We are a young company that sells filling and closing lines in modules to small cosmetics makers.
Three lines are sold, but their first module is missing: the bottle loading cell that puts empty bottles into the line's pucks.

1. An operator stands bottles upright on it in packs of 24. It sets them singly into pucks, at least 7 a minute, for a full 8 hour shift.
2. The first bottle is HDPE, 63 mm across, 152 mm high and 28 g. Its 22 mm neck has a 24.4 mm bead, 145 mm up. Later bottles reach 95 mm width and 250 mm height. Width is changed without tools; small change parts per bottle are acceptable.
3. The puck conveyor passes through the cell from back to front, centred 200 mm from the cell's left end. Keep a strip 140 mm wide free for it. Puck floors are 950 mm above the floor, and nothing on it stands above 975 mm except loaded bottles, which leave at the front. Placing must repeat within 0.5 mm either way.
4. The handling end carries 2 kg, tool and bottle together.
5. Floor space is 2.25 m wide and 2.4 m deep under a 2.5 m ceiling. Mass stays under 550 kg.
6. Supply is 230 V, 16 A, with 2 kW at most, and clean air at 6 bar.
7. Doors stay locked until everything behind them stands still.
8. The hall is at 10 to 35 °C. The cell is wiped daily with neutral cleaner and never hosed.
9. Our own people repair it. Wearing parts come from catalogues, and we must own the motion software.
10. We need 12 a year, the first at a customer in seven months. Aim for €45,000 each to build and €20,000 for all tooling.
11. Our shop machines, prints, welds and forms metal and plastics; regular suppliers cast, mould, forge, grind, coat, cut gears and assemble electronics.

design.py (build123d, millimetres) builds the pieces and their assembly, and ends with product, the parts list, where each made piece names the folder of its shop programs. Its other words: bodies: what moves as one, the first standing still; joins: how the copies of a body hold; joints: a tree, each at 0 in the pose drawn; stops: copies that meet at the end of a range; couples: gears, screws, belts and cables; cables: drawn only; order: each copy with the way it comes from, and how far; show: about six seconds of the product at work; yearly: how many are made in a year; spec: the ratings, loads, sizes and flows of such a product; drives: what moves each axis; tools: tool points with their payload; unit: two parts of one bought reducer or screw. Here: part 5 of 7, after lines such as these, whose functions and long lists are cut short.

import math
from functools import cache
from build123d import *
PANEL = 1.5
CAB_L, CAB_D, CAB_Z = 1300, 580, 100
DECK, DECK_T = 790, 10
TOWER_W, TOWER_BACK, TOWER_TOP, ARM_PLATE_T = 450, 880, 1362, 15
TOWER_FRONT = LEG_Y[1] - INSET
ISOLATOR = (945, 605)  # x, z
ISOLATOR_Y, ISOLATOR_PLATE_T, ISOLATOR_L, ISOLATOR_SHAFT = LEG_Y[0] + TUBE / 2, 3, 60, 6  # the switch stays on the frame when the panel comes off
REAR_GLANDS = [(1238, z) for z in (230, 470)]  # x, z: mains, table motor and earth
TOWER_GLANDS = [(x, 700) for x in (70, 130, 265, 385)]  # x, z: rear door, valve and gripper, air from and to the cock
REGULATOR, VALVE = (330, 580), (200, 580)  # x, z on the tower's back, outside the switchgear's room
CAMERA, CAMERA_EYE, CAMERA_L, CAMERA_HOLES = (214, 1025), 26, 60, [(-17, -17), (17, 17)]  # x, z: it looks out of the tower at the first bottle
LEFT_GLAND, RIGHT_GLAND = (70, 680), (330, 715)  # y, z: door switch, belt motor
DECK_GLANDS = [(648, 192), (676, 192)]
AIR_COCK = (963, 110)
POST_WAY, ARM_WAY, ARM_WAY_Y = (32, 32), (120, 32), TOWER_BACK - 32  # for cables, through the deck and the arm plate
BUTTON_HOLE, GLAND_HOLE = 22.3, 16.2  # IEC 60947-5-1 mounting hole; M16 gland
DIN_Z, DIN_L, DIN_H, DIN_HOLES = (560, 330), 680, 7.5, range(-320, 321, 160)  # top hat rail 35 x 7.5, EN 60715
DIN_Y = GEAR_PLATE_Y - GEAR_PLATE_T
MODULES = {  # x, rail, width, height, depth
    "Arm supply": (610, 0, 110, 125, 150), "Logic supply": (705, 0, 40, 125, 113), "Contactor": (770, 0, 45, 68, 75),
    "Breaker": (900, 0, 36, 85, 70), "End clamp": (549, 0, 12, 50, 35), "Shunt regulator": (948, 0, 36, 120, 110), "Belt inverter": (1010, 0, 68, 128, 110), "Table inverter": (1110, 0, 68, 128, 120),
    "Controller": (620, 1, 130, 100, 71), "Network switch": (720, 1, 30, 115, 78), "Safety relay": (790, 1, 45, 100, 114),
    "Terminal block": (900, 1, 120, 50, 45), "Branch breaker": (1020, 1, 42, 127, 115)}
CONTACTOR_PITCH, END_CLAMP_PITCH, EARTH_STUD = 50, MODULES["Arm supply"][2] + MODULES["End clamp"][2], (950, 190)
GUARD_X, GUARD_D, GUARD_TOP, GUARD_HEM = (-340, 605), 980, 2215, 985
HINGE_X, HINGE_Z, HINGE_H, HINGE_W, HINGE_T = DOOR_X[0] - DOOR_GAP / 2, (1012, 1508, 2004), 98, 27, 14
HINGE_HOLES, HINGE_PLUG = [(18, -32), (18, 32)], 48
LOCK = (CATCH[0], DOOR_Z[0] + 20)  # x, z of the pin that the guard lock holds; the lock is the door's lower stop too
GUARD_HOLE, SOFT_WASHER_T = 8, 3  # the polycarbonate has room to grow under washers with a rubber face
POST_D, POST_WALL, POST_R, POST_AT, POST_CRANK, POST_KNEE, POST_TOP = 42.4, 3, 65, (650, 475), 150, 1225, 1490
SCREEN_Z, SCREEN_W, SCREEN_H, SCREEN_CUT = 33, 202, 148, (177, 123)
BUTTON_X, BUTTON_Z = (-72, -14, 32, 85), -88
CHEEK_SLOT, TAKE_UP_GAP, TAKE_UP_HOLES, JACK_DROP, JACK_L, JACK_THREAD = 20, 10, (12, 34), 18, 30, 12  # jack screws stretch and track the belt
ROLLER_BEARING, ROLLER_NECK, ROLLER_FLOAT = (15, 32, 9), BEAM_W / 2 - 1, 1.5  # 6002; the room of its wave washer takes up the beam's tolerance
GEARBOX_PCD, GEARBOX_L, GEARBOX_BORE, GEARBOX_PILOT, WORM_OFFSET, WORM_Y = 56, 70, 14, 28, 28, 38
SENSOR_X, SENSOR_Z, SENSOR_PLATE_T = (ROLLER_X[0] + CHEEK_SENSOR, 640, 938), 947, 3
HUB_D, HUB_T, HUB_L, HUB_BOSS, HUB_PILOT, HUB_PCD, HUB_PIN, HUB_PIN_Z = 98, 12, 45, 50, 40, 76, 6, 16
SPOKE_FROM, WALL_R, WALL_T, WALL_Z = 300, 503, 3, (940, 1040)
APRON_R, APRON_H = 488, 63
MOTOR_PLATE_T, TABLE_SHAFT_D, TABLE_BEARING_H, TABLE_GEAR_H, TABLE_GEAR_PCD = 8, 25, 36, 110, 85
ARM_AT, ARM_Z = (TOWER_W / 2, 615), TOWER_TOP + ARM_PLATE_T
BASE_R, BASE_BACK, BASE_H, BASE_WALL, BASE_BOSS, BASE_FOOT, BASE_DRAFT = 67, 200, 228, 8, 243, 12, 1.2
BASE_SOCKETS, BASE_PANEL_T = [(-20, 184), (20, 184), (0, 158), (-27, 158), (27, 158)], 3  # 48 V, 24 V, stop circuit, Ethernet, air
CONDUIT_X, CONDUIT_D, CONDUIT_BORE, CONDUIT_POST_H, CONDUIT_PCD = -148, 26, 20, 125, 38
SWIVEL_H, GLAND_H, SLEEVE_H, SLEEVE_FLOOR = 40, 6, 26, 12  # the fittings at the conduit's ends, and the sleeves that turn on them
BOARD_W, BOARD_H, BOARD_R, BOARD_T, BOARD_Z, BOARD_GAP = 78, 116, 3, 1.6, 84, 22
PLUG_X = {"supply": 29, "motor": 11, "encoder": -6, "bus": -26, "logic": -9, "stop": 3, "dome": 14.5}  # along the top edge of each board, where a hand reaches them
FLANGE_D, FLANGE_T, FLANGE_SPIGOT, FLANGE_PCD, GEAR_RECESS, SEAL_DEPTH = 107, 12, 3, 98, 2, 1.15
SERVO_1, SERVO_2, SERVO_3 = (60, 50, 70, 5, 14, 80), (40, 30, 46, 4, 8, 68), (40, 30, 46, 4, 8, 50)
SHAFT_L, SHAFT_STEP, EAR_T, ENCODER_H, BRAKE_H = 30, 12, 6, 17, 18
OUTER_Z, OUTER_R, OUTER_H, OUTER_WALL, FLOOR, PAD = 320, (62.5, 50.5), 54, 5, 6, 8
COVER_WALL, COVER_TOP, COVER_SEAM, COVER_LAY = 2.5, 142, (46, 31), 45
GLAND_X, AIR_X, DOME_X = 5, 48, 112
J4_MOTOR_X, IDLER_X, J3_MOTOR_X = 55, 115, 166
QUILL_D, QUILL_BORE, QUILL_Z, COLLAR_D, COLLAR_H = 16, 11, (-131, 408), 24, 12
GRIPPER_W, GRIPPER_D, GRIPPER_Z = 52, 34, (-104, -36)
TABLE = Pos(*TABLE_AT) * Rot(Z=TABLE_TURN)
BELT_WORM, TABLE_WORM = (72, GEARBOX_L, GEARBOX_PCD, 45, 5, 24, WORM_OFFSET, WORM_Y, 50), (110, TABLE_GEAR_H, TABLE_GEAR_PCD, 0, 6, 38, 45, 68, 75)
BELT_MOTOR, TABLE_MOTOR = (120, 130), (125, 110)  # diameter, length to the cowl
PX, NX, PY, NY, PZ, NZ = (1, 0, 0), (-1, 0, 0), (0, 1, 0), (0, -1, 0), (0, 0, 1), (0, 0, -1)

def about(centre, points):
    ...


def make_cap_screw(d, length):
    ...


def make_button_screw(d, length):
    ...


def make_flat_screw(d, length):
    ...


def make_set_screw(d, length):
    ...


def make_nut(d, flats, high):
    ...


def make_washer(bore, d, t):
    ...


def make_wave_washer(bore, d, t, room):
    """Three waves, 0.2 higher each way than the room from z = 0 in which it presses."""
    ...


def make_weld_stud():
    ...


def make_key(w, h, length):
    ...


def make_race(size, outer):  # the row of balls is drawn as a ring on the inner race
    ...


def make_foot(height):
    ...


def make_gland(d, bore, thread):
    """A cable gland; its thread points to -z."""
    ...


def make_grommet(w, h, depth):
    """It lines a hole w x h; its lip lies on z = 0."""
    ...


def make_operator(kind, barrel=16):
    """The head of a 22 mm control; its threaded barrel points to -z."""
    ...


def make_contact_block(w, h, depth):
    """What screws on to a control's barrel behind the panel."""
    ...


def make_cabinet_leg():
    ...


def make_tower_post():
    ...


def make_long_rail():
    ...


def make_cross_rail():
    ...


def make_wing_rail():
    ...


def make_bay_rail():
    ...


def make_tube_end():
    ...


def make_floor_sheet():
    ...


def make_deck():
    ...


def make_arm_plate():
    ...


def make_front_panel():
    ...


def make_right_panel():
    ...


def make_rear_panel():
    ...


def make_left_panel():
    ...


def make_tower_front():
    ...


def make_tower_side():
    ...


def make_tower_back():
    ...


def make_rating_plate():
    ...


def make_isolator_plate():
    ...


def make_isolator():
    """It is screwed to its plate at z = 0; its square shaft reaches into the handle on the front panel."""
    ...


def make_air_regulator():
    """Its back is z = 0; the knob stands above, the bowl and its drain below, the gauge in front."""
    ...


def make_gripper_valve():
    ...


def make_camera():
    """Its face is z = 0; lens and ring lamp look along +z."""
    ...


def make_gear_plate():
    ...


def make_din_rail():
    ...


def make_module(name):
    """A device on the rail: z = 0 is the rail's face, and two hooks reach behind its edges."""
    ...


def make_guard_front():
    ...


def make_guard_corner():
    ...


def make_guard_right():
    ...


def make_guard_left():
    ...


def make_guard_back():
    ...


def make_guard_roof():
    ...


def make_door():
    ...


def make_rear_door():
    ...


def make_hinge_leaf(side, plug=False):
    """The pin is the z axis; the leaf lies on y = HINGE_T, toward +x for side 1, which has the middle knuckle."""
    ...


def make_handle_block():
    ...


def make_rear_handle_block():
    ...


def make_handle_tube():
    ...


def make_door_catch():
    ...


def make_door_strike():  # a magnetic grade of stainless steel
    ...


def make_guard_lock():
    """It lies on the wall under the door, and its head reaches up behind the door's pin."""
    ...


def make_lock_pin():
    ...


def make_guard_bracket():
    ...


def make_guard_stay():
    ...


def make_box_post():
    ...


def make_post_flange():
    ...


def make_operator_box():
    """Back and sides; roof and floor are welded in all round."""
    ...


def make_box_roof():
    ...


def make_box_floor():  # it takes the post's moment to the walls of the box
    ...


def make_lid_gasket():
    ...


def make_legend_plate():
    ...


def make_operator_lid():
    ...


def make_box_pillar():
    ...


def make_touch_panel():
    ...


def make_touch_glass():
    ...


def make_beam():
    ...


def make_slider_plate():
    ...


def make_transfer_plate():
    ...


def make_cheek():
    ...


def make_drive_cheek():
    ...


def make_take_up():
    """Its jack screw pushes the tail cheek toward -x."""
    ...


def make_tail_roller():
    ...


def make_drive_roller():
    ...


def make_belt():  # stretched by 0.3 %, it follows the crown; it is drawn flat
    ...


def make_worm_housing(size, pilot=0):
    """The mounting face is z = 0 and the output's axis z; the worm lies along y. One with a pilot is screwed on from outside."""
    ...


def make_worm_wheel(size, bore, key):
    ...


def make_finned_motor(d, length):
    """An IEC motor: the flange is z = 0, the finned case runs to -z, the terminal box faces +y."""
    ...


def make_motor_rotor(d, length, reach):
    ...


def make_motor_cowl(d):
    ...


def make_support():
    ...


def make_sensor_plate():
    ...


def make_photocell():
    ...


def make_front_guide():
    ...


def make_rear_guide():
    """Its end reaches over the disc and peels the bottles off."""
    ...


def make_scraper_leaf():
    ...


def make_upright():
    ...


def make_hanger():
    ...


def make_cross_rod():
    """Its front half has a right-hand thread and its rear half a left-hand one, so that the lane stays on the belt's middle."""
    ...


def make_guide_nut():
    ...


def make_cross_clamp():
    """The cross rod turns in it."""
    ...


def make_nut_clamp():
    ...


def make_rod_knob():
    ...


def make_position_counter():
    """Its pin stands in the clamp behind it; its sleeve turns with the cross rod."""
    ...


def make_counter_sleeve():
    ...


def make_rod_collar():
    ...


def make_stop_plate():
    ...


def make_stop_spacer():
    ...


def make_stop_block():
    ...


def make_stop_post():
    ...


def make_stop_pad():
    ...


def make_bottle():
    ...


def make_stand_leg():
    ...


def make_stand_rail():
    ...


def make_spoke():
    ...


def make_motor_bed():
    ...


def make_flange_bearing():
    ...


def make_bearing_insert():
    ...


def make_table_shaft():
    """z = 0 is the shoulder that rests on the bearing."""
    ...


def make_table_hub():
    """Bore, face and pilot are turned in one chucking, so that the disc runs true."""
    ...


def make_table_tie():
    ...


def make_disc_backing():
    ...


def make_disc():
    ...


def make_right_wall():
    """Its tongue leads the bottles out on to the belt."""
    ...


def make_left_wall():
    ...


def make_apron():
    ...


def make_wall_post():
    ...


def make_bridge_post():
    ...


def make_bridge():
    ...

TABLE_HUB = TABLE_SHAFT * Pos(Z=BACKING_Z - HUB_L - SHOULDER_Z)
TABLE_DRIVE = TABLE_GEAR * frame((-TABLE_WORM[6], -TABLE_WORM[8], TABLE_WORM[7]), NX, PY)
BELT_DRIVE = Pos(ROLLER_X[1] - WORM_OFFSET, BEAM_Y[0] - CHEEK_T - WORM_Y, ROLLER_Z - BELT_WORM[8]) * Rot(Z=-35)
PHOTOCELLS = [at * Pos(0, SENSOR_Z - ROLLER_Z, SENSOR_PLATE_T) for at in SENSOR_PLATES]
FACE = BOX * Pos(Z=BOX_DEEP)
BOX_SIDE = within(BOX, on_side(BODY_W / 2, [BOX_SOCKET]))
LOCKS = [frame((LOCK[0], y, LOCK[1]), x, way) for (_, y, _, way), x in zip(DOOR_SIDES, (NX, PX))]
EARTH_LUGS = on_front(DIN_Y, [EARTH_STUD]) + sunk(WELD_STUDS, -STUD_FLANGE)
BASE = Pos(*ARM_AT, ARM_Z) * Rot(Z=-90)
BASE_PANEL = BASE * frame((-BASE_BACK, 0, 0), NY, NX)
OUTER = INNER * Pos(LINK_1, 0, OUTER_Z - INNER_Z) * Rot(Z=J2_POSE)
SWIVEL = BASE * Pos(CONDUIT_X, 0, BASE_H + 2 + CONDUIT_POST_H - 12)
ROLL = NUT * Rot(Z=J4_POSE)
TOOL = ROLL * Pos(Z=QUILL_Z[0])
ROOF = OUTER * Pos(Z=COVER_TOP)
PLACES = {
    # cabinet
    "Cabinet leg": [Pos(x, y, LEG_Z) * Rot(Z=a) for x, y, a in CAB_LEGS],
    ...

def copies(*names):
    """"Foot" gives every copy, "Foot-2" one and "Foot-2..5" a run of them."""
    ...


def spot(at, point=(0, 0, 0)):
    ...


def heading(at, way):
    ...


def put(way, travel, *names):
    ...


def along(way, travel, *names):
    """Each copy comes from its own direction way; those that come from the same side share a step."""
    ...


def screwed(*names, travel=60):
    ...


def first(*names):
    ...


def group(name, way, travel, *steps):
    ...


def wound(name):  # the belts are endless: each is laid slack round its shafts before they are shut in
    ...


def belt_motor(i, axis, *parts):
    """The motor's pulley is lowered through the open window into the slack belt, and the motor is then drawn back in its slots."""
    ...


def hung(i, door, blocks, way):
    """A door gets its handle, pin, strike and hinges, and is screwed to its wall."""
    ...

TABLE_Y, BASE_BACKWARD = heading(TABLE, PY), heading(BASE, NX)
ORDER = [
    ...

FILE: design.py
    # rotary table
    *group("table", TABLE_Y, 600,
           first("Stand leg-1"), put(TABLE_Y, 100, "Stand rail-1", "Stand rail-5"), put(TABLE_Y, 100, "Stand leg-2"),
           put(heading(TABLE, NX), 100, "Stand rail-2", "Stand rail-4", "Stand rail-6", "Stand rail-8..9"), put(heading(TABLE, NX), 100, "Stand leg-3..4"),
           put(heading(TABLE, NX), 100, "Stand rail-3", "Stand rail-7"), put(NZ, 50, "Tube end-11..14"), put(PZ, 100, "Spoke", "Motor bed", "Tray beam"), put(NY, 100, "Table tie"), screwed("Earth weld stud-3", "Earth lug-4", "Earth nut-4"),
           put(PZ, 200, "Apron"),
           along(PX, 100, "Bridge post", "Wall post"), *[put(PZ, 60, f"Apron spacer-{i}") + screwed(f"Apron screw-{i}") for i in range(1, 5)],
           put(NZ, 100, "Tray brace"), put(TABLE_Y, 400, "Tray column"), put(PZ, 300, "Tray"), put(NZ, 150, "Tripod"),
           group("stand feet", NZ, 60, first("Foot-7..10"), put(PZ, 60, "Foot nut-7..10")),
           put(NZ, 300, "Table gearbox", "Table worm wheel", "Table motor", "Table motor rotor", "Table motor cowl"), screwed("Table gearbox screw"),
           group("spindle", PZ, 500, first("Table shaft"), put(NZ, 200, "Table bearing", "Table bearing insert"), screwed("Insert screw", "Table key")),
           screwed("Table bearing screw", travel=120), put(PZ, 100, "Table hub"), [{"put": copies("Hub pin"), "path": [heading(TABLE_HUB, (85, 0, 0)), [0, 0, 500]]}]), *screwed("Tie screw"),
    *put(PZ, 400, "Disc backing"), *put(PZ, 400, "Disc"), *screwed("Disc screw"), *put(PZ, 400, "Right wall", "Left wall"), *screwed("Wall screw", "Wall nut"),
    *group("bridge", PZ, 400, first("Bridge"), put(NZ, 50, "Swing spacer"), put(NZ, 50, "Swing bar"), screwed("Swing screw"),
           group("paddles", NZ, 50, first("Paddle rod"), screwed("Paddle", travel=10), along(PX, 20, "Centre plough", "Middle plough"), along(NY, 20, "Rim plough")),
           screwed("Paddle screw")), *screwed("Bridge screw"),
    # guides
    *put(PZ, 200, "Bottle-1..18"),
    *group("guides", PZ, 500, first("Front guide", "Rear guide"), put(PZ, 100, "Hanger"), along(PY, 20, "Scraper leaf"), screwed("Leaf screw", travel=20),
           group("adjusters", PZ, 60, first("Cross rod", "Guide nut"), put(NY, 260, "Nut clamp-1", "Nut clamp-3"), put(PY, 200, "Nut clamp-2", "Nut clamp-4"),
                 put(PY, 150, "Rod collar-1", "Rod collar-3"), put(PY, 150, "Cross clamp-2", "Cross clamp-4"), put(PY, 150, "Rod collar-2", "Rod collar-4"),
                 put(NY, 200, "Cross clamp-1", "Cross clamp-3"), put(NY, 200, "Position counter", "Counter sleeve"), screwed("Rod knob", "Rod set screw", "Rod collar screw"))), *screwed("Clamp screw"),
    # arm
    *put(PZ, 50, "Base dowel"),
    *group("base", PZ, 100, first("Arm base"), screwed("Shoulder stop", "Base side screw", "Base label", "Conduit post", "Conduit post screw"),
           put(PZ, 60, "Conduit swivel", "Swivel sleeve"), screwed("Swivel screw"),
           group("rack", BASE_BACKWARD, 200, first("Base panel"), screwed("Power socket", "Base socket", "Network socket", "Air inlet"), along(NZ, 30, "Power socket nut", "Socket nut"),
                 screwed("Board standoff-1..4", "Control board"),
                 *[screwed(f"Board standoff-{4 * i + 1}..{4 * i + 4}", f"Amplifier board-{i}") for i in range(1, 5)], screwed("Board screw")), screwed("Base panel screw"),
           group("shoulder drive", PZ, 200, first("Motor flange"), put(PZ, 30, "J1 seal"), put(PZ, 60, "J1 circular spline", "J1 flexspline", "J1 wave generator"), screwed("J1 spline screw"),
                 put(NZ, 60, "J1 motor", "J1 rotor", "J1 encoder"), screwed("J1 motor screw", travel=120), screwed("J1 shaft washer", "J1 shaft screw")), screwed("Motor flange screw")),
    *screwed("Base screw"), *group("inner link", PZ, 100, first("Inner link"), put(NZ, 60, "Hub seal-1"), put(PZ, 60, "Hub seal-2")),
    *screwed("J1 output screw", "Hub seal-3", "Joint cap-1", "Joint cap screw-1..4"),
    *group("outer link", PZ, 300, first("Outer link"), screwed("Elbow stop", "J2 seal"), put(NZ, 60, "J2 circular spline", "J2 flexspline", "J2 wave generator"), screwed("J2 spline screw"),
           put(PZ, 100, "J2 motor", "J2 rotor", "J2 encoder"), screwed("J2 motor screw", travel=120), screwed("J2 shaft washer", "J2 shaft screw"),
           put(NZ, 60, "Spline nut housing", "Spline nut"), screwed("Spline nut screw", "Nut pulley-1", "Nut pulley screw-1..4"),
           group("idler", PZ, 80, first("Idler shaft"), screwed("Idler key"), put(NZ, 40, "Small idler pulley"), put(PZ, 40, "Large idler pulley"), screwed("Pulley set screw-3..4"),
                 put(NZ, 20, "Idler bearing inner-1", "Idler bearing outer-1"),
                 put(PZ, 20, "Idler bearing inner-2", "Idler bearing outer-2")), screwed("Idler wave washer"), wound("J4 second belt"), wound("J4 first belt"), put(PZ, 60, "Drive post"),
           group("quill drive", PZ, 250, first("Drive plate"), put(PZ, 250, "Screw nut housing", "Screw nut", "Quill"), screwed("Screw nut screw"), put(NZ, 200, "Nut pulley-2"), screwed("Nut pulley screw-5..8"),
                 wound("J3 belt"), belt_motor(1, "J3", "motor", "rotor", "brake", "encoder"),
                 group("tensioner", NZ, 40, first("Tension post"), *[put(NZ, 20, f"Tension bearing inner-{i}", f"Tension bearing outer-{i}") for i in (2, 1)],
                       screwed("Roller washer", "Roller screw")),
                 screwed("Tension washer", "Tension screw")),
           screwed("Drive plate screw"), belt_motor(2, "J4", "motor", "rotor", "encoder"),
           group("cover", PZ, 420, first("Outer cover"), put(PZ, 60, "Conduit gland", "Gland sleeve"), screwed("Air fitting", "Status dome"),
                 put(NZ, 130, "Conduit gland nut", "Air fitting nut", "Status dome nut")),
           screwed("Cover screw", travel=120), put(NZ, 80, "Quill buffer-1"), put(NZ, 80, "Stop collar-1"), put(PZ, 50, "Quill buffer-2"), put(PZ, 50, "Stop collar-2"), screwed("Collar screw", "Quill fitting")),
    *screwed("J2 output screw"), *put(NZ, 30, "Hub seal-4"), *put(NZ, 30, "Joint cap-2"), *screwed("Joint cap screw-5..8"),
    *group("tool", NZ, 60, first("Tool yoke"), put(PZ, 50, "Tool clamp"), screwed("Yoke screw"), put(NZ, 80, "Gripper body", "Gripper jaw"), screwed("Gripper screw"),
           put(NZ, 60, "Finger"), screwed("Finger screw", travel=160),
           group("grip", NZ, 70, first("Jaw pad-2"), put(heading(TOOL, PX), 60, "Bottle-19"), put(heading(TOOL, PX), 60, "Jaw pad-1")), screwed("Jaw pad screw")), *screwed("Tool clamp screw"),
    # operator box
    *group("box", PZ, 100, first("Operator box"), put(NZ, 30, "Box floor"), put(PZ, 30, "Box roof")), *screwed("Box screw", "Service socket"), *along(NZ, 25, "Service socket nut"),
    *put(NY, 200, "Box pillar"), *screwed("Lid screw-1..4"),
    *group("lid", NY, 100, first("Operator lid"), put(NY, 60, "Touch panel", "Touch glass"), screwed("Lid screw-9..12", "Stop label", "Legend plate", "Start button", "Reset button", "Key switch", "Stop button"),
           put(PY, 50, "Contact block", "Lit contact block", "Lid gasket")), *screwed("Lid screw-5..8"),
    # guard
    *put(PZ, 60, "Guard bracket"), *screwed("Bracket screw"),

    *group("guard", PZ, 1500, first("Guard front"), put(PX, 50, "Guard corner"), put(PY, 50, "Guard right", "Guard left"), put(PY, 50, "Guard back"), put(PZ, 50, "Guard roof"),
           screwed("Door catch", "Guard lock", "Fitting washer", "Fitting screw")),
    *screwed("Guard washer", "Guard screw", "Guard nut", travel=25), *hung(1, "Door", "Handle block", NY), *hung(2, "Rear door", "Rear handle block", PY),
]


# ================================================================ cables and air tubes
def lead(d, finish, *corners, body="frame", at=Location(), bend=4):
    """A cable along straight runs through the corners, bent at so many diameters."""
    points = [Vector(spot(at, p)) for p in corners]
    ways = [(b - a).normalized() for a, b in zip(points, points[1:])]
    through = [(points[0], ways[0])]
    for p, before, after in zip(points[1:], ways, ways[1:]):
        reach = bend * d * math.tan(math.radians(before.get_angle(after)) / 2)
        through += [(p - before * reach, before), (p + after * reach, after)] if reach > 0.01 else [(p, after)]
    return {"d": d, "finish": finish, "through": [[body, [round(v, 2) for v in p], [round(v, 4) for v in way]] for p, way in through + [(points[-1], ways[-1])]]}


def terminal(name, side, dx=0, depth=25):
    """A device's upper (1) or lower (-1) terminal, and the point that its wire rises or drops to."""
    x, row, _, h, _ = MODULES[name]
    y = DIN_Y - DIN_H - depth
    return [(x + dx, y, DIN_Z[row] + side * h / 2), (x + dx, y, DIN_Z[row] + side * (95 + depth / 3))]


def port(name, dz, out):
    """A socket in a device's front, and the point that its lead runs out to."""
    x, row, _, _, depth = MODULES[name]
    return [(x, DIN_Y - DIN_H - v, DIN_Z[row] + dz) for v in (depth, out)]


def wire(d, finish, start, end):
    """From terminal to terminal; between the rails it crosses halfway."""
    if start[1][2] != end[1][2]:
        z = (start[1][2] + end[1][2]) / 2
        start, end = [start[0], (*start[1][:2], z)], [end[0], (*end[1][:2], z)]
    return lead(d, finish, *start, *end[::-1])


def up_tower(socket):
    """The way from the tower's foot through the arm plate to a socket on the arm's base."""
    x, back, z = spot(BASE_PANEL, (*BASE_SOCKETS[socket], BASE_PANEL_T + 18))
    riser = ARM_AT[0] + (x - ARM_AT[0]) * (2.3 if socket < 2 else 1)
    return [(riser, 760, 690 - 12 * socket), (riser, 760, 1150), (riser, ARM_WAY_Y, 1280), (riser, ARM_WAY_Y, ARM_Z + 30), (x, back + 70, z - 70), (x, back + 70, z), (x, back, z)]


def to_arm(d, finish, start, socket):
    way = up_tower(socket)
    (x, y, _), (riser, _, z) = start[-1], way[0]
    return lead(d, finish, *start, (x, y, z), (riser, y, z), *way)


def into_tower(gland, dx=0, y=400, dz=0):
    """From behind the tower through one of its glands."""
    x, z = TOWER_GLANDS[gland]
    return [(x + dx, TOWER_BACK + 70, z + dz), (x + dx, y, z + dz)]


def conduit(u=0, v=0, ends=("frame", "outer link")):
    """The conduit's arch, or a strand that lies u, v off its middle."""
    du, dv, _ = heading(BASE, (u, v, 0))
    return [[ends[0], spot(SWIVEL, (u, v, SWIVEL_H + SLEEVE_H + 4)), PZ], ["inner link", [85 + du, 655 + dv, 2000], [-0.79, -0.61, 0]],
            [ends[1], spot(ROOF, (GLAND_X + u, v, GLAND_H + SLEEVE_H + 2)), NZ]]


def plug(card, name, z):
    """A plug on a board's top edge, and the point that its lead rises to."""
    return [(CARD[card], PLUG_X[name], CARD_TOP), (CARD[card], PLUG_X[name], z)]


def strand(d, finish, start, u, v, *corners):
    """From the rack, round a loop that lets it be drawn out of the base, and through the conduit to a unit in the outer link."""
    _, y, z = start[-1]
    loop = [(-38, y, z), (-38, -36, z), (-105, -36, z), (CONDUIT_X + u, v, z)]
    rise = lead(d, finish, *start, *loop, (CONDUIT_X + u, v, BASE_H + CONDUIT_POST_H), at=BASE, bend=3.1)
    drop = lead(d, finish, (GLAND_X + u, v, COVER_TOP + 6), *corners, body="outer link", at=OUTER, bend=3.1)
    return {**rise, "through": rise["through"] + conduit(u, v) + drop["through"]}


BLACK, GREY, AIR, EARTH = "black rubber", "grey rubber", "#1470e0 plastic", "#9acd32 plastic"
CARD = [(BOARD_GAP + BOARD_T) * (i + 1) - BASE_BACK + 5 for i in range(5)]  # where each board's plugs stand
CARD_TOP = BOARD_Z + BOARD_H / 2 - 11  # where the leads end in them
QUILL_TOP = spot(ROLL, (0, 0, QUILL_Z[1] + 15))
MAINS_IN, TABLE_OUT = [(x, CAB_D, z) for x, z in REAR_GLANDS]
SWITCH_BACK = (ISOLATOR[0], ISOLATOR_Y + ISOLATOR_PLATE_T + ISOLATOR_L, ISOLATOR[1])
PLATE_LUG, FRAME_LUG, PANEL_LUG = [(x, y, z - 6) for x, y, z in (spot(at, (0, 0, 2.5)) for at in EARTH_LUGS[:3])]
STAND_LUG = spot(Pos(X=-6) * EARTH_LUGS[3], (0, 0, 2.5))
COCK_FOOT, AIR_Y = DECK - DECK_T - 45, TOWER_BACK + 25

# Supply rails
#   230 V 16 A: cord and gland, main switch, breaker, then the logic supply and the two contactors in series.
#   Earth: the cord's green and yellow core goes to the stud on the frame, and on to those of the front panel and the gear plate; a core in each motor's cable, and a wire to the stand, earth conveyor and table.
#   48 V 20 A, 30 A for 4 s: arm supply, behind the contactors, by 4 mm2 to the 60 A power socket; from there a 2.5 mm2 lead to each amplifier's 30 A plug and 20 A fuse. The shunt regulator takes what braking feeds back.
#   24 V 10 A: logic supply, through the branch breaker: 3 A to the arm (socket 2: all five boards, encoders, brake, lamp), 2 A to safety relay, contactors and guard locks,
#     1 A each to PLC, touch panel, hub and camera, 0. It stays on while a door is open, so no position is lost.
#   Air 6 bar: filter regulator on the tower's back, air cock, gripper valve beside the regulator, the base's air inlet, conduit, quill, gripper. The valve vents the tube, and the spring opens the jaws.
# Loads
#   J1 motor 10 A, 30 A peak: amplifier 4, 1.5 mm2. J2 motor 4 A, 12 A peak: amplifier 3. J3 and J4 motors 4.3 A, 13 A peak, 38 V of back EMF at 6000 rpm: amplifiers 2 and 1. Bridges and motor plugs bear 30 A.
#     The reducers' peak torques take 13 A and 8 A; with all four axes at peak and full speed the bus carries 30 A. J2, J3 and J4 have 0.75 mm2 torsion cables (360 degrees a metre) through the conduit.
#   Each encoder: the RS-485 port of its amplifier. J3 brake 0.25 A: brake output of amplifier 2. Their cores lie under a screen in their motor's cable.
#   Status lamp: control board; pressed while the arm is stopped, it lifts the brake. One ribbon takes 24 V, CAN, both torque-off channels and the brake release to the amplifiers.
#   Belt motor 0.7 A: belt inverter. Table motor 1.1 A: table inverter. Both inverters are fed behind the contactors.
# Stop circuit, category 1: the stop button, both hinge switches and both guard locks lie in the two channels of the safety relay; the reset button rearms it.
#   At once its outputs drop the control board's two stop inputs (socket 3), and the drives brake: 60 J at 456 degrees a second take 0.27 s at 56 N m.
#   After 0.5 s its delayed outputs drop both torque-off channels and both contactors, and a relay on each amplifier shorts the motor through resistors, as it does if power fails.
#   The guard locks are freed 2 s after that, on request, so a door opens only on an arm that stands still.
# The cores of a cable are drawn as one strand, without the ducts and ties that hold it in the cabinet
CABLES = [
    lead(8, BLACK, (600, 800, 4), (1000, 760, 4), (1060, 720, MAINS_IN[2]), (MAINS_IN[0], 720, MAINS_IN[2]), *[(MAINS_IN[0], CAB_D + dy, MAINS_IN[2]) for dy in (22, -9)],
         (MAINS_IN[0], 470, MAINS_IN[2]), (MAINS_IN[0], 470, SWITCH_BACK[2]), (MAINS_IN[0], 200, SWITCH_BACK[2]), (SWITCH_BACK[0] + 12, 200, SWITCH_BACK[2]), (SWITCH_BACK[0] + 12, *SWITCH_BACK[1:])),
    lead(6, BLACK, (SWITCH_BACK[0] - 12, *SWITCH_BACK[1:]), (SWITCH_BACK[0] - 12, 200, SWITCH_BACK[2]), (*terminal("Breaker", 1)[0][:2], 690), terminal("Breaker", 1)[0]),
    lead(3, EARTH, (SWITCH_BACK[0] + 12, *SWITCH_BACK[1:]), (SWITCH_BACK[0] + 12, 135, SWITCH_BACK[2] + 15), (1015, 135, 650), (1015, 25, 650), (FRAME_LUG[0], 25, 650), FRAME_LUG),
    lead(3, EARTH, FRAME_LUG, (920, 25, 650), (875, 25, 650), (875, 300, PLATE_LUG[2] - 20), PLATE_LUG),
    lead(3, EARTH, FRAME_LUG, (860, 20, 660), (860, 20, 300), (PANEL_LUG[0], 20, 300), PANEL_LUG),  # long enough to set the panel down
    wire(5, BLACK, terminal("Breaker", -1, -8, 12), terminal("Logic supply", -1, 8, 12)), wire(5, BLACK, terminal("Breaker", -1, 8), terminal("Contactor", -1, 0)),
    wire(5, BLACK, terminal("Contactor", 1), terminal("Contactor", 1, CONTACTOR_PITCH)), wire(5, BLACK, terminal("Contactor", -1, CONTACTOR_PITCH - 12, 40), terminal("Arm supply", -1, 0, 40)),
    wire(5, BLACK, terminal("Contactor", -1, CONTACTOR_PITCH + 12, 40), terminal("Belt inverter", -1, -20, 40)), wire(5, BLACK, terminal("Belt inverter", -1, 20), terminal("Table inverter", -1, -20)),
    wire(5, GREY, terminal("Logic supply", -1, -10, 60), terminal("Branch breaker", 1, 0, 60)), wire(6, GREY, terminal("Branch breaker", -1), terminal("Terminal block", -1, 45)),
    *[wire(4, GREY, terminal("Terminal block", -1, dx, depth), terminal(name, -1, 0, depth)) for name, dx, depth in (("Controller", -20, 28), ("Network switch", -35, 19), ("Safety relay", -50, 10))],
    *[wire(3, GREY, terminal("Safety relay", 1, dx / 10, depth), terminal("Contactor", -1, dx, depth)) for dx, depth in ((-15, 45), (CONTACTOR_PITCH, 50))],
    wire(3, GREY, terminal("Safety relay", 1, 0, 30), terminal("Controller", 1, 20, 30)),
    wire(5, BLACK, terminal("Arm supply", 1, 30, 60), terminal("Shunt regulator", 1, 0, 60)), wire(4, GREY, terminal("Controller", 1, 45, 12), terminal("Network switch", 1, -6, 12)),
    wire(3, GREY, terminal("Terminal block", 1, 30, 12), terminal("Belt inverter", -1, 0, 12)),
    wire(3, GREY, terminal("Terminal block", 1, 15, 20), terminal("Table inverter", -1, 0, 60)),
    to_arm(10, BLACK, terminal("Arm supply", 1, 0, 25)[:1], 0), to_arm(6, GREY, port("Branch breaker", 0, 160), 1),
    to_arm(6, "yellow plastic", port("Safety relay", 5, 215), 2), to_arm(5, "blue plastic", port("Network switch", 0, 175), 3),
    *[lead(2, GREY, *[(VALVE[0] + 3 * s, AIR_Y + 6, z) for z in (VALVE[1] + 45, 660)], *into_tower(1, -2.2, dz=1.2 * s), *end[::-1])
      for s, end in ((1, port("Controller", -25, 135)), (-1, port("Terminal block", -15, 140)))],
    # air: to the regulator, the cock and its exhaust through the floor, the valve, and the arm
    lead(6, AIR, (560, 940, 3), (265, AIR_Y, 3), (265, AIR_Y, REGULATOR[1]), (REGULATOR[0] - 25, AIR_Y, REGULATOR[1])),
    lead(6, AIR, (REGULATOR[0] + 25, AIR_Y, REGULATOR[1]), (410, AIR_Y, REGULATOR[1]), *into_tower(3, y=330), (AIR_COCK[0] + 8, 230, 700), (AIR_COCK[0] + 8, AIR_COCK[1], 700), (AIR_COCK[0] + 8, AIR_COCK[1], COCK_FOOT)),
    lead(6, AIR, (VALVE[0] + 11, AIR_Y, VALVE[1] + 25), (265, AIR_Y, VALVE[1] + 25), *into_tower(2, y=300), (AIR_COCK[0] - 8, 190, 700), (AIR_COCK[0] - 8, AIR_COCK[1], 700), (AIR_COCK[0] - 8, AIR_COCK[1], COCK_FOOT)),
    lead(4, AIR, (*AIR_COCK, COCK_FOOT), (*AIR_COCK, 675), (990, 263, 650), (990, 263, CAB_Z + 2)),
    lead(4, AIR, (VALVE[0] - 11, AIR_Y, VALVE[1]), (132, AIR_Y, VALVE[1]), *into_tower(1, 2.2, 760), (ARM_AT[0] - BASE_SOCKETS[4][0], 760, 800), *up_tower(4)[1:]),
    # belt and table motors
    lead(7, BLACK, terminal("Belt inverter", 1)[0], (*terminal("Belt inverter", 1)[0][:2], RIGHT_GLAND[1]), (1200, *RIGHT_GLAND), (1430, *RIGHT_GLAND), spot(BELT_DRIVE, (0, 70, -140)), spot(BELT_DRIVE, (0, 70, -100))),
    lead(6, BLACK, *port("Table inverter", 0, 170), *[(TABLE_OUT[0] + 1.6, y, TABLE_OUT[2]) for y in (360, 655)], (1300, 660, 410), (1398, 668, 410), (1398, 668, 690), (1300, 715, 770),
         spot(TABLE_DRIVE, (-110, 210, -64)), spot(TABLE_DRIVE, (0, 210, -64)), spot(TABLE_DRIVE, (0, TABLE_MOTOR[0] / 2 + 30, -64)), bend=7),
    lead(3, EARTH, PLATE_LUG, (990, 480, 150), (1215, 480, 150), *[(TABLE_OUT[0] - 3.1, y, TABLE_OUT[2]) for y in (480, 700)], (1190, 850, 675), (1300, 850, 660), (1395, 890, 685), STAND_LUG, bend=8),
    # operator box: Ethernet, 24 V and USB of the touch panel, and the buttons
    lead(3, BLACK, spot(BOX_SIDE[0], (0, 0, -16)), spot(BOX_SIDE[0], (0, 0, -70)), spot(FACE, (70, SCREEN_Z, -100)), spot(FACE, (70, SCREEN_Z, -36))),
    *[lead(6, GREY, *port(name, 20, 200), (POST_AT[0], POST_AT[1] + dy - 100, 700), (POST_AT[0], POST_AT[1] + dy, 720), (POST_AT[0], POST_AT[1] + dy, POST_KNEE),
           (POST_AT[0] + POST_CRANK, POST_AT[1] + dy, POST_KNEE + POST_CRANK), (POST_AT[0] + POST_CRANK, POST_AT[1] + dy, POST_TOP + 60), *[spot(FACE, p) for p in end])
      for name, dy, end in (("Network switch", 9, [(0, SCREEN_Z, -80), (0, SCREEN_Z, -36)]), ("Terminal block", 3, [(-40, SCREEN_Z, -80), (-40, SCREEN_Z, -36)]),
                            ("Controller", -3, [(-50, -30, -90), (BUTTON_X[0], BUTTON_Z, -85), (BUTTON_X[0], BUTTON_Z, -44)]),
                            ("Safety relay", -9, [(50, -30, -90), (BUTTON_X[3], BUTTON_Z, -85), (BUTTON_X[3], BUTTON_Z, -44)]))],
    *[lead(2, GREY, (a + 6, z, -44), (a + 6, z, -53), (b - 6, z, -53), (b - 6, z, -44), at=FACE) for a, b in zip(BUTTON_X, BUTTON_X[1:]) for z in (BUTTON_Z - 12, BUTTON_Z + 12)],
    # door switches and locks, camera
    lead(5, GREY, (HINGE_X - 18, -7, HINGE_Z[0] - HINGE_H / 2 - HINGE_PLUG), (HINGE_X - 18, -7, 770), (-60, *LEFT_GLAND), (300, *LEFT_GLAND), *port("Safety relay", -20, 230)[::-1]),
    lead(4, GREY, (HINGE_X - 18, GUARD_D + 7, HINGE_Z[0] - HINGE_H / 2 - HINGE_PLUG), (HINGE_X - 18, GUARD_D + 7, 740), *into_tower(0, -2.2, 270), *port("Safety relay", -26, 255)[::-1]),
    lead(4, GREY, spot(LOCKS[1], (0, -77, 25)), spot(LOCKS[1], (0, -77, 50)), (LOCK[0], 922, 760), (72, 950, 760), *into_tower(0, 2.2, 285), *port("Safety relay", -14, 242)[::-1]),
    lead(4, GREY, spot(LOCKS[0], (0, -77, 25)), (LOCK[0], 150, 815), (530, 208, 844), (620, 208, 844), *[(DECK_GLANDS[1][0] - 2.2, DECK_GLANDS[1][1], z) for z in (844, 700)], *port("Safety relay", -8, 190)[::-1]),
    *[lead(4, BLACK, spot(cell, (0, 0, 30)), spot(cell, (0, 0, 55)), (x + 20, 140, 860), *way, (gx, gy, 850), (gx, gy, 700), *port("Controller", dz, 150 + 2 * dz)[::-1])
      for cell, x, way, (gx, gy), dz in zip(PHOTOCELLS, SENSOR_X, ([(290, 208, 850), (620, 208, 850)], [], []), [(DECK_GLANDS[0][0] + s, DECK_GLANDS[0][1]) for s in (-2.2, 2.2)] + about(DECK_GLANDS[1], [(2.2, 0)]), (-15, 0, 15))],
    *[lead(5, BLACK, (CAMERA[0] + dx, TOWER_FRONT + PANEL + CAMERA_L + 12, CAMERA[1]), (CAMERA[0] + dx, 680, CAMERA[1]), (340 + dx, 680, 900), (340 + dx, 680, 500), (340 + dx, 380, 500), *port(name, -22, 150)[::-1])
      for dx, name in ((11, "Network switch"), (-11, "Controller"))],
    # inside the arm's base: 48 V to each amplifier; 24 V, stop circuit and Ethernet to the control board; the ribbon; the J1 motor, with its loop
    *[lead(5, BLACK, (9 - BASE_BACK, -BASE_SOCKETS[0][0], z), (CARD[0] - 5, PLUG_X["supply"], z), *plug(card, "supply", z)[::-1], at=BASE) for card, z in enumerate((176, 181, 186, 191), 1)],
    *[lead(4, finish, (9 - BASE_BACK, -x, z), (CARD[0] + 3, y, z), (CARD[0] + 3, y, CARD_TOP), at=BASE)
      for finish, y, (x, z) in zip((GREY, "yellow plastic", "blue plastic"), [PLUG_X[name] for name in ("logic", "stop", "supply")], BASE_SOCKETS[1:])],
    *[lead(1, GREY, *plug(card, "bus", CARD_TOP + 18), *plug(card + 1, "bus", CARD_TOP + 18)[::-1], at=BASE) for card in range(4)],
    lead(8, BLACK, *plug(4, "motor", 164), (-45, -42, 164), (-45, -42, 50), (15, -20, 50), (15, -20, BASE_BOSS - FLANGE_SPIGOT - SERVO_1[5] - ENCODER_H), at=BASE, bend=3.1),
    # the encoder's and the brake's cores leave their motor's cable for their own plug
    *[lead(2.5, GREY, *plug(card, "encoder", CARD_TOP + 24), *plug(card, "motor", CARD_TOP + 24)[::-1], at=BASE, bend=3.1) for card in range(1, 5)],
    # the conduit and its strands: J2, J4 and J3 motors with their encoders, the lamp, and air
    {"d": CONDUIT_D, "finish": BLACK, "through": [["swivel sleeve", spot(SWIVEL, (0, 0, SWIVEL_H + SLEEVE_FLOOR)), PZ], *conduit(ends=("swivel sleeve", "gland sleeve")),
                                                  ["gland sleeve", spot(ROOF, (GLAND_X, 0, GLAND_H + SLEEVE_FLOOR)), NZ]]},
    strand(7, BLACK, plug(3, "motor", 183), -4.3, 0, (GLAND_X - 4.3, 0, PAD + SERVO_2[5] + ENCODER_H)),
    strand(7, BLACK, plug(1, "motor", 199), 2.2, -3.7, (GLAND_X + 2.2, -3.7, 107), (J4_MOTOR_X - 25, -3, 107)),
    strand(7, BLACK, plug(2, "motor", 191), 2.2, 3.7, (GLAND_X + 2.2, 3.7, 108), (27, 31, 108), (90, 28, 118), (115, 0, 125), (J3_MOTOR_X - 25, 0, 125)),
    strand(4, GREY, plug(0, "dome", 207), -3.6, -6.2, (GLAND_X - 3.6, -6.2, 119), (20, -28, 119), (90, -26, 116), (DOME_X, -5.8, 116), (DOME_X, -5.8, COVER_TOP - 10)),
    strand(4, AIR, [(9 - BASE_BACK, -BASE_SOCKETS[4][0], BASE_SOCKETS[4][1]), (-165, -BASE_SOCKETS[4][0], BASE_SOCKETS[4][1]), (-135, -6, 174)], 7.2, 0, (GLAND_X + 7.2, 0, 120), (AIR_X, 0, 120), (AIR_X, 0, COVER_TOP)),
    # air to the gripper, down the quill
    {"d": 4, "finish": AIR, "through": [["outer link", spot(ROOF, (AIR_X, 0, 10)), PZ], ["outer link", spot(ROOF, (AIR_X, 0, 30)), PZ], ["outer link", [85, 470, 1990], [0.7, -0.1, 0.7]],
                                       ["outer link", [165, 430, 2080], PZ], ["quill", [125, 365, 2165], [-0.7, -0.7, 0]], ["quill", QUILL_TOP, NZ], ["quill", spot(TOOL), NZ]]},
    lead(4, AIR, (0, 0, 0), (0, 0, -28), (72, 0, -28), (72, 0, GRIPPER_Z[0] + 8), (GRIPPER_W / 2 + 10, 0, GRIPPER_Z[0] + 8), body="quill", at=TOOL),
]


if __name__ == "__main__":
    assembly = Compound(children=[
        *[at * make_cabinet_leg() for at in PLACES["Cabinet leg"]],  # Cabinet leg
        *[at * make_tower_post() for at in PLACES["Tower post"]],  # Tower post
        *[at * make_long_rail() for at in PLACES["Long rail"]],  # Long rail
        *[at * make_bay_rail() for at in PLACES["Bay rail"]],  # Bay rail
        *[at * make_cross_rail() for at in PLACES["Cross rail"]],  # Cross rail
        *[at * make_wing_rail() for at in PLACES["Wing rail"]],  # Wing rail
        *[at * make_tube_end() for at in PLACES["Tube end"]],  # Tube end
        *[at * make_floor_sheet() for at in PLACES["Floor sheet"]],  # Floor sheet
        *[at * make_foot(135) for at in PLACES["Foot"]],  # Foot
        *[at * make_nut(12, 18, 6) for at in PLACES["Foot nut"]],  # Foot nut
        *[at * make_deck() for at in PLACES["Deck"]],  # Deck
        *[at * make_flat_screw(6, 60) for at in PLACES["Deck screw"]],  # Deck screw
        *[at * make_nut(6, 10, 5.2) for at in PLACES["Deck nut"]],  # Deck nut
        *[at * make_grommet(*POST_WAY, DECK_T) for at in PLACES["Deck grommet"]],  # Deck grommet
        *[at * make_arm_plate() for at in PLACES["Arm plate"]],  # Arm plate
        *[at * make_flat_screw(12, 30) for at in PLACES["Arm plate screw"]],  # Arm plate screw
        *[at * make_grommet(*ARM_WAY, ARM_PLATE_T) for at in PLACES["Arm grommet"]],  # Arm grommet
        *[at * make_front_panel() for at in PLACES["Front panel"]],  # Front panel
        *[at * make_right_panel() for at in PLACES["Right panel"]],  # Right panel
        *[at * make_rear_panel() for at in PLACES["Rear panel"]],  # Rear panel
        *[at * make_left_panel() for at in PLACES["Left panel"]],  # Left panel
        *[at * make_tower_front() for at in PLACES["Tower front"]],  # Tower front
        *[at * make_tower_side() for at in PLACES["Tower side"]],  # Tower side
        *[at * make_tower_back() for at in PLACES["Tower back"]],  # Tower back
        *[at * make_button_screw(4, 8) for at in PLACES["Panel screw"]],  # Panel screw
        *[at * make_rating_plate() for at in PLACES["Rating plate"]],  # Rating plate
        *[at * make_operator("isolator") for at in PLACES["Isolator knob"]],  # Isolator knob
        *[at * make_nut(22, 27, 5) for at in PLACES["Isolator nut"]],  # Isolator nut
        *[at * make_isolator_plate() for at in PLACES["Isolator plate"]],  # Isolator plate
        *[at * make_isolator() for at in PLACES["Isolator"]],  # Isolator
        *[at * make_button_screw(4, 8) for at in PLACES["Isolator screw"]],  # Isolator screw
        *[at * make_gland(16, 9, 9) for at in PLACES["Cable gland"]],  # Cable gland
        *[at * make_gland(16, 9, 16) for at in PLACES["Deck gland"]],  # Deck gland
        *[at * make_nut(16, 20, 5) for at in PLACES["Gland nut"]],  # Gland nut
        *[at * make_operator("button", 24) for at in PLACES["Air cock knob"]],  # Air cock knob
        *[at * make_contact_block(32, 32, 45) for at in PLACES["Air cock"]],  # Air cock
        *[at * make_air_regulator() for at in PLACES["Air regulator"]],  # Air regulator
        *[at * make_gripper_valve() for at in PLACES["Gripper valve"]],  # Gripper valve
        *[at * make_button_screw(4, 8) for at in PLACES["Air unit screw"]],  # Air unit screw
        *[at * make_camera() for at in PLACES["Camera"]],  # Camera
        *[at * make_button_screw(4, 8) for at in PLACES["Camera screw"]],  # Camera screw
        *[at * make_gear_plate() for at in PLACES["Gear plate"]],  # Gear plate
        *[at * make_cap_screw(6, 16) for at in PLACES["Earth stud"]],  # Earth stud
        *[at * make_weld_stud() for at in PLACES["Earth weld stud"]],  # Earth weld stud
        *[at * make_washer(6.4, 13, 1) for at in PLACES["Earth lug"]],  # Earth lug
        *[at * make_nut(6, 10, 5.2) for at in PLACES["Earth nut"]],  # Earth nut
        *[at * make_button_screw(4, 8) for at in PLACES["Gear plate screw"]],  # Gear plate screw
        *[at * make_din_rail() for at in PLACES["Top hat rail"]],  # Top hat rail
        *[at * make_button_screw(4, 6) for at in PLACES["Top hat screw"]],  # Top hat screw
        *[at * make_module("Arm supply") for at in PLACES["Arm supply"]],  # Arm supply
        *[at * make_module("Logic supply") for at in PLACES["Logic supply"]],  # Logic supply
        *[at * make_module("Contactor") for at in PLACES["Contactor"]],  # Contactor
        *[at * make_module("Breaker") for at in PLACES["Breaker"]],  # Breaker
        *[at * make_module("End clamp") for at in PLACES["End clamp"]],  # End clamp
        *[at * make_module("Shunt regulator") for at in PLACES["Shunt regulator"]],  # Shunt regulator
        *[at * make_module("Belt inverter") for at in PLACES["Belt inverter"]],  # Belt inverter
        *[at * make_module("Table inverter") for at in PLACES["Table inverter"]],  # Table inverter
        *[at * make_module("Controller") for at in PLACES["Controller"]],  # Controller
        *[at * make_module("Network switch") for at in PLACES["Network switch"]],  # Network switch
        *[at * make_module("Safety relay") for at in PLACES["Safety relay"]],  # Safety relay
        *[at * make_module("Terminal block") for at in PLACES["Terminal block"]],  # Terminal block
        *[at * make_module("Branch breaker") for at in PLACES["Branch breaker"]],  # Branch breaker
        *[at * make_guard_front() for at in PLACES["Guard front"]],  # Guard front
        *[at * make_guard_corner() for at in PLACES["Guard corner"]],  # Guard corner
        *[at * make_guard_right() for at in PLACES["Guard right"]],  # Guard right
        *[at * make_guard_left() for at in PLACES["Guard left"]],  # Guard left
        *[at * make_guard_back() for at in PLACES["Guard back"]],  # Guard back
        *[at * make_guard_roof() for at in PLACES["Guard roof"]],  # Guard roof
        *[at * make_guard_bracket() for at in PLACES["Guard bracket"]],  # Guard bracket
        *[at * make_button_screw(6, 12) for at in PLACES["Bracket screw"]],  # Bracket screw
        *[at * make_washer(6.4, 19, SOFT_WASHER_T) for at in PLACES["Guard washer"]],  # Guard washer
        *[at * make_button_screw(6, 25) for at in PLACES["Guard screw"]],  # Guard screw
        *[at * make_nut(6, 10, 6) for at in PLACES["Guard nut"]],  # Guard nut
        *[at * make_guard_stay() for at in PLACES["Guard stay"]],  # Guard stay
        *[at * make_cap_screw(6, 55) for at in PLACES["Stay screw"]],  # Stay screw
        *[at * make_door() for at in PLACES["Door"]],  # Door
        *[at * make_rear_door() for at in PLACES["Rear door"]],  # Rear door
        *[at * make_hinge_leaf(-1) for at in PLACES["Hinge post leaf"]],  # Hinge post leaf
        *[at * make_hinge_leaf(-1, True) for at in PLACES["Hinge switch leaf"]],  # Hinge switch leaf
        *[at * make_hinge_leaf(1) for at in PLACES["Hinge door leaf"]],  # Hinge door leaf
        *[at * make_washer(6.4, 19, SOFT_WASHER_T) for at in PLACES["Hinge washer"]],  # Hinge washer
        *[at * make_button_screw(6, 20) for at in PLACES["Hinge screw"]],  # Hinge screw
        *[at * make_handle_block() for at in PLACES["Handle block"]],  # Handle block
        *[at * make_rear_handle_block() for at in PLACES["Rear handle block"]],  # Rear handle block
        *[at * make_handle_tube() for at in PLACES["Handle tube"]],  # Handle tube
        *[at * make_washer(8.4, 25, SOFT_WASHER_T) for at in PLACES["Handle washer"]],  # Handle washer
        *[at * make_button_screw(8, 25) for at in PLACES["Handle screw"]],  # Handle screw
        *[at * make_door_catch() for at in PLACES["Door catch"]],  # Door catch
        *[at * make_door_strike() for at in PLACES["Door strike"]],  # Door strike
        *[at * make_guard_lock() for at in PLACES["Guard lock"]],  # Guard lock
        *[at * make_lock_pin() for at in PLACES["Lock pin"]],  # Lock pin
        *[at * make_washer(4.3, 12, SOFT_WASHER_T) for at in PLACES["Strike washer"]],  # Strike washer
        *[at * make_button_screw(4, 16) for at in PLACES["Strike screw"]],  # Strike screw
        *[at * make_washer(6.4, 19, SOFT_WASHER_T) for at in PLACES["Fitting washer"]],  # Fitting washer
        *[at * make_button_screw(6, 20) for at in PLACES["Fitting screw"]],  # Fitting screw
        *[at * make_box_post() for at in PLACES["Box post"]],  # Box post
        *[at * make_post_flange() for at in PLACES["Post flange"]],  # Post flange
        *[at * make_cap_screw(6, 16) for at in PLACES["Post foot screw"]],  # Post foot screw
        *[at * make_operator_box() for at in PLACES["Operator box"]],  # Operator box
        *[at * make_box_floor() for at in PLACES["Box floor"]],  # Box floor
        *[at * make_box_roof() for at in PLACES["Box roof"]],  # Box roof
        *[at * make_button_screw(6, 12) for at in PLACES["Box screw"]],  # Box screw
        *[at * make_box_pillar() for at in PLACES["Box pillar"]],  # Box pillar
        *[at * make_operator_lid() for at in PLACES["Operator lid"]],  # Operator lid
        *[at * make_lid_gasket() for at in PLACES["Lid gasket"]],  # Lid gasket
        *[at * make_button_screw(4, 8) for at in PLACES["Lid screw"]],  # Lid screw
        *[at * make_touch_panel() for at in PLACES["Touch panel"]],  # Touch panel
        *[at * make_touch_glass() for at in PLACES["Touch glass"]],  # Touch glass
        *[at * make_legend_plate() for at in PLACES["Legend plate"]],  # Legend plate
        *[at * make_operator("button") for at in PLACES["Start button"]],  # Start button
        *[at * make_operator("button") for at in PLACES["Reset button"]],  # Reset button
        *[at * make_operator("key") for at in PLACES["Key switch"]],  # Key switch
        *[at * make_operator("stop") for at in PLACES["Stop button"]],  # Stop button
        *[at * make_washer(BUTTON_HOLE, 60, 1) for at in PLACES["Stop label"]],  # Stop label
        *[at * make_operator("button") for at in PLACES["Service socket"]],  # Service socket
        *[at * make_nut(22, 27, 5) for at in PLACES["Service socket nut"]],  # Service socket nut
        *[at * make_contact_block(30, 40, 42) for at in PLACES["Contact block"]],  # Contact block
        *[at * make_contact_block(30, 40, 42) for at in PLACES["Lit contact block"]],  # Lit contact block
        *[at * make_beam() for at in PLACES["Beam"]],  # Beam
        *[at * make_slider_plate() for at in PLACES["Slider plate"]],  # Slider plate
        *[at * make_transfer_plate() for at in PLACES["Transfer plate"]],  # Transfer plate
        *[at * make_cheek() for at in PLACES["Cheek"]],  # Cheek
        *[at * make_drive_cheek() for at in PLACES["Drive cheek"]],  # Drive cheek
        *[at * make_cap_screw(6, 25) for at in PLACES["Cheek screw"]],  # Cheek screw
        *[at * make_take_up() for at in PLACES["Take up"]],  # Take up
        *[at * make_button_screw(6, 25) for at in PLACES["Take up screw"]],  # Take up screw
        *[at * make_cap_screw(6, JACK_L) for at in PLACES["Jack screw"]],  # Jack screw
        *[at * make_tail_roller() for at in PLACES["Tail roller"]],  # Tail roller
        *[at * make_drive_roller() for at in PLACES["Drive roller"]],  # Drive roller
        *[at * make_race(ROLLER_BEARING, False) for at in PLACES["Roller bearing inner"]],  # Roller bearing inner
        *[at * make_race(ROLLER_BEARING, True) for at in PLACES["Roller bearing outer"]],  # Roller bearing outer
        *[at * make_wave_washer(28, 31.6, 0.4, ROLLER_FLOAT) for at in PLACES["Roller wave washer"]],  # Roller wave washer
        *[at * make_key(5, 5, 25) for at in PLACES["Roller key"]],  # Roller key
        *[at * make_belt() for at in PLACES["Belt"]],  # Belt
        *[at * make_worm_housing(BELT_WORM, GEARBOX_PILOT) for at in PLACES["Belt gearbox"]],  # Belt gearbox
        *[at * make_worm_wheel(BELT_WORM, GEARBOX_BORE, 5) for at in PLACES["Belt worm wheel"]],  # Belt worm wheel
        *[at * make_finned_motor(*BELT_MOTOR) for at in PLACES["Belt motor"]],  # Belt motor
        *[at * make_motor_rotor(*BELT_MOTOR, BELT_WORM[8] + 15) for at in PLACES["Belt motor rotor"]],  # Belt motor rotor
        *[at * make_motor_cowl(BELT_MOTOR[0]) for at in PLACES["Belt motor cowl"]],  # Belt motor cowl
        *[at * make_cap_screw(5, 80) for at in PLACES["Gearbox screw"]],  # Gearbox screw
        *[at * make_support() for at in PLACES["Support"]],  # Support
        *[at * make_button_screw(6, 20) for at in PLACES["Support screw"]],  # Support screw
        *[at * make_cap_screw(6, 14) for at in PLACES["Support foot screw"]],  # Support foot screw
        *[at * make_sensor_plate() for at in PLACES["Sensor plate"]],  # Sensor plate
        *[at * make_button_screw(6, 16) for at in PLACES["Sensor plate screw"]],  # Sensor plate screw
        *[at * make_photocell() for at in PLACES["Photocell"]],  # Photocell
        *[at * make_nut(12, 17, 4) for at in PLACES["Photocell nut"]],  # Photocell nut
        *[at * make_upright() for at in PLACES["Upright"]],  # Upright
        *[at * make_cap_screw(8, 25) for at in PLACES["Upright screw"]],  # Upright screw
        *[at * make_cross_clamp() for at in PLACES["Cross clamp"]],  # Cross clamp
        *[at * make_nut_clamp() for at in PLACES["Nut clamp"]],  # Nut clamp
        *[at * make_set_screw(6, 8) for at in PLACES["Clamp screw"]],  # Clamp screw
        *[at * make_cross_rod() for at in PLACES["Cross rod"]],  # Cross rod
        *[at * make_guide_nut() for at in PLACES["Guide nut"]],  # Guide nut
        *[at * make_rod_collar() for at in PLACES["Rod collar"]],  # Rod collar
        *[at * make_set_screw(5, 5) for at in PLACES["Rod collar screw"]],  # Rod collar screw
        *[at * make_rod_knob() for at in PLACES["Rod knob"]],  # Rod knob
        *[at * make_position_counter() for at in PLACES["Position counter"]],  # Position counter
        *[at * make_counter_sleeve() for at in PLACES["Counter sleeve"]],  # Counter sleeve

        *[at * make_set_screw(4, 4) for at in PLACES["Rod set screw"]],  # Rod set screw
        *[at * make_hanger() for at in PLACES["Hanger"]],  # Hanger
        *[at * make_front_guide() for at in PLACES["Front guide"]],  # Front guide
        *[at * make_rear_guide() for at in PLACES["Rear guide"]],  # Rear guide
        *[at * make_scraper_leaf() for at in PLACES["Scraper leaf"]],  # Scraper leaf
        *[at * make_button_screw(3, 4) for at in PLACES["Leaf screw"]],  # Leaf screw
        *[at * make_stop_plate() for at in PLACES["Stop plate"]],  # Stop plate
        *[at * make_stop_spacer() for at in PLACES["Stop spacer"]],  # Stop spacer
        *[at * make_cap_screw(6, 45) for at in PLACES["Stop foot screw"]],  # Stop foot screw
        *[at * make_stop_block() for at in PLACES["Stop block"]],  # Stop block
        *[at * make_cap_screw(6, 20) for at in PLACES["Stop block screw"]],  # Stop block screw
        *[at * make_stop_post() for at in PLACES["Stop post"]],  # Stop post
        *[at * make_cap_screw(8, 40) for at in PLACES["Stop post screw"]],  # Stop post screw
        *[at * make_stop_pad() for at in PLACES["Stop pad"]],  # Stop pad
        *[at * make_cap_screw(5, 45) for at in PLACES["Stop pad screw"]],  # Stop pad screw
        *[at * make_bottle() for at in PLACES["Bottle"]],  # Bottle
        *[at * make_stand_leg() for at in PLACES["Stand leg"]],  # Stand leg
        *[at * make_stand_rail() for at in PLACES["Stand rail"]],  # Stand rail
        *[at * make_spoke() for at in PLACES["Spoke"]],  # Spoke
        *[at * make_motor_bed() for at in PLACES["Motor bed"]],  # Motor bed
        *[at * make_apron() for at in PLACES["Apron"]],  # Apron
        *[at * make_bridge_post() for at in PLACES["Bridge post"]],  # Bridge post
        *[at * make_wall_post() for at in PLACES["Wall post"]],  # Wall post
        *[at * make_washer(4.3, 8, WALL_R - APRON_R) for at in PLACES["Apron spacer"]],  # Apron spacer
        *[at * make_button_screw(4, 30) for at in PLACES["Apron screw"]],  # Apron screw
        *[at * make_table_tie() for at in PLACES["Table tie"]],  # Table tie
        *[at * make_cap_screw(8, 16) for at in PLACES["Tie screw"]],  # Tie screw
        *[at * make_worm_housing(TABLE_WORM) for at in PLACES["Table gearbox"]],  # Table gearbox
        *[at * make_worm_wheel(TABLE_WORM, TABLE_SHAFT_D, 8) for at in PLACES["Table worm wheel"]],  # Table worm wheel
        *[at * make_finned_motor(*TABLE_MOTOR) for at in PLACES["Table motor"]],  # Table motor
        *[at * make_motor_rotor(*TABLE_MOTOR, TABLE_WORM[8] + 15) for at in PLACES["Table motor rotor"]],  # Table motor rotor
        *[at * make_motor_cowl(TABLE_MOTOR[0]) for at in PLACES["Table motor cowl"]],  # Table motor cowl
        *[at * make_flat_screw(6, 16) for at in PLACES["Table gearbox screw"]],  # Table gearbox screw
        *[at * make_flange_bearing() for at in PLACES["Table bearing"]],  # Table bearing
        *[at * make_bearing_insert() for at in PLACES["Table bearing insert"]],  # Table bearing insert
        *[at * make_set_screw(6, 6) for at in PLACES["Insert screw"]],  # Insert screw
        *[at * make_cap_screw(10, 20) for at in PLACES["Table bearing screw"]],  # Table bearing screw
        *[at * make_table_shaft() for at in PLACES["Table shaft"]],  # Table shaft
        *[at * make_key(8, 7, 40) for at in PLACES["Table key"]],  # Table key
        *[at * make_table_hub() for at in PLACES["Table hub"]],  # Table hub
        *[at * make_washer(3.6, HUB_PIN, HUB_BOSS) for at in PLACES["Hub pin"]],  # Hub pin
        *[at * make_disc_backing() for at in PLACES["Disc backing"]],  # Disc backing
        *[at * make_disc() for at in PLACES["Disc"]],  # Disc
        *[at * make_button_screw(8, 25) for at in PLACES["Disc screw"]],  # Disc screw
        *[at * make_right_wall() for at in PLACES["Right wall"]],  # Right wall
        *[at * make_left_wall() for at in PLACES["Left wall"]],  # Left wall
        *[at * make_flat_screw(4, 16) for at in PLACES["Wall screw"]],  # Wall screw
        *[at * make_nut(4, 7, 3.2) for at in PLACES["Wall nut"]],  # Wall nut
        *[at * make_bridge() for at in PLACES["Bridge"]],  # Bridge
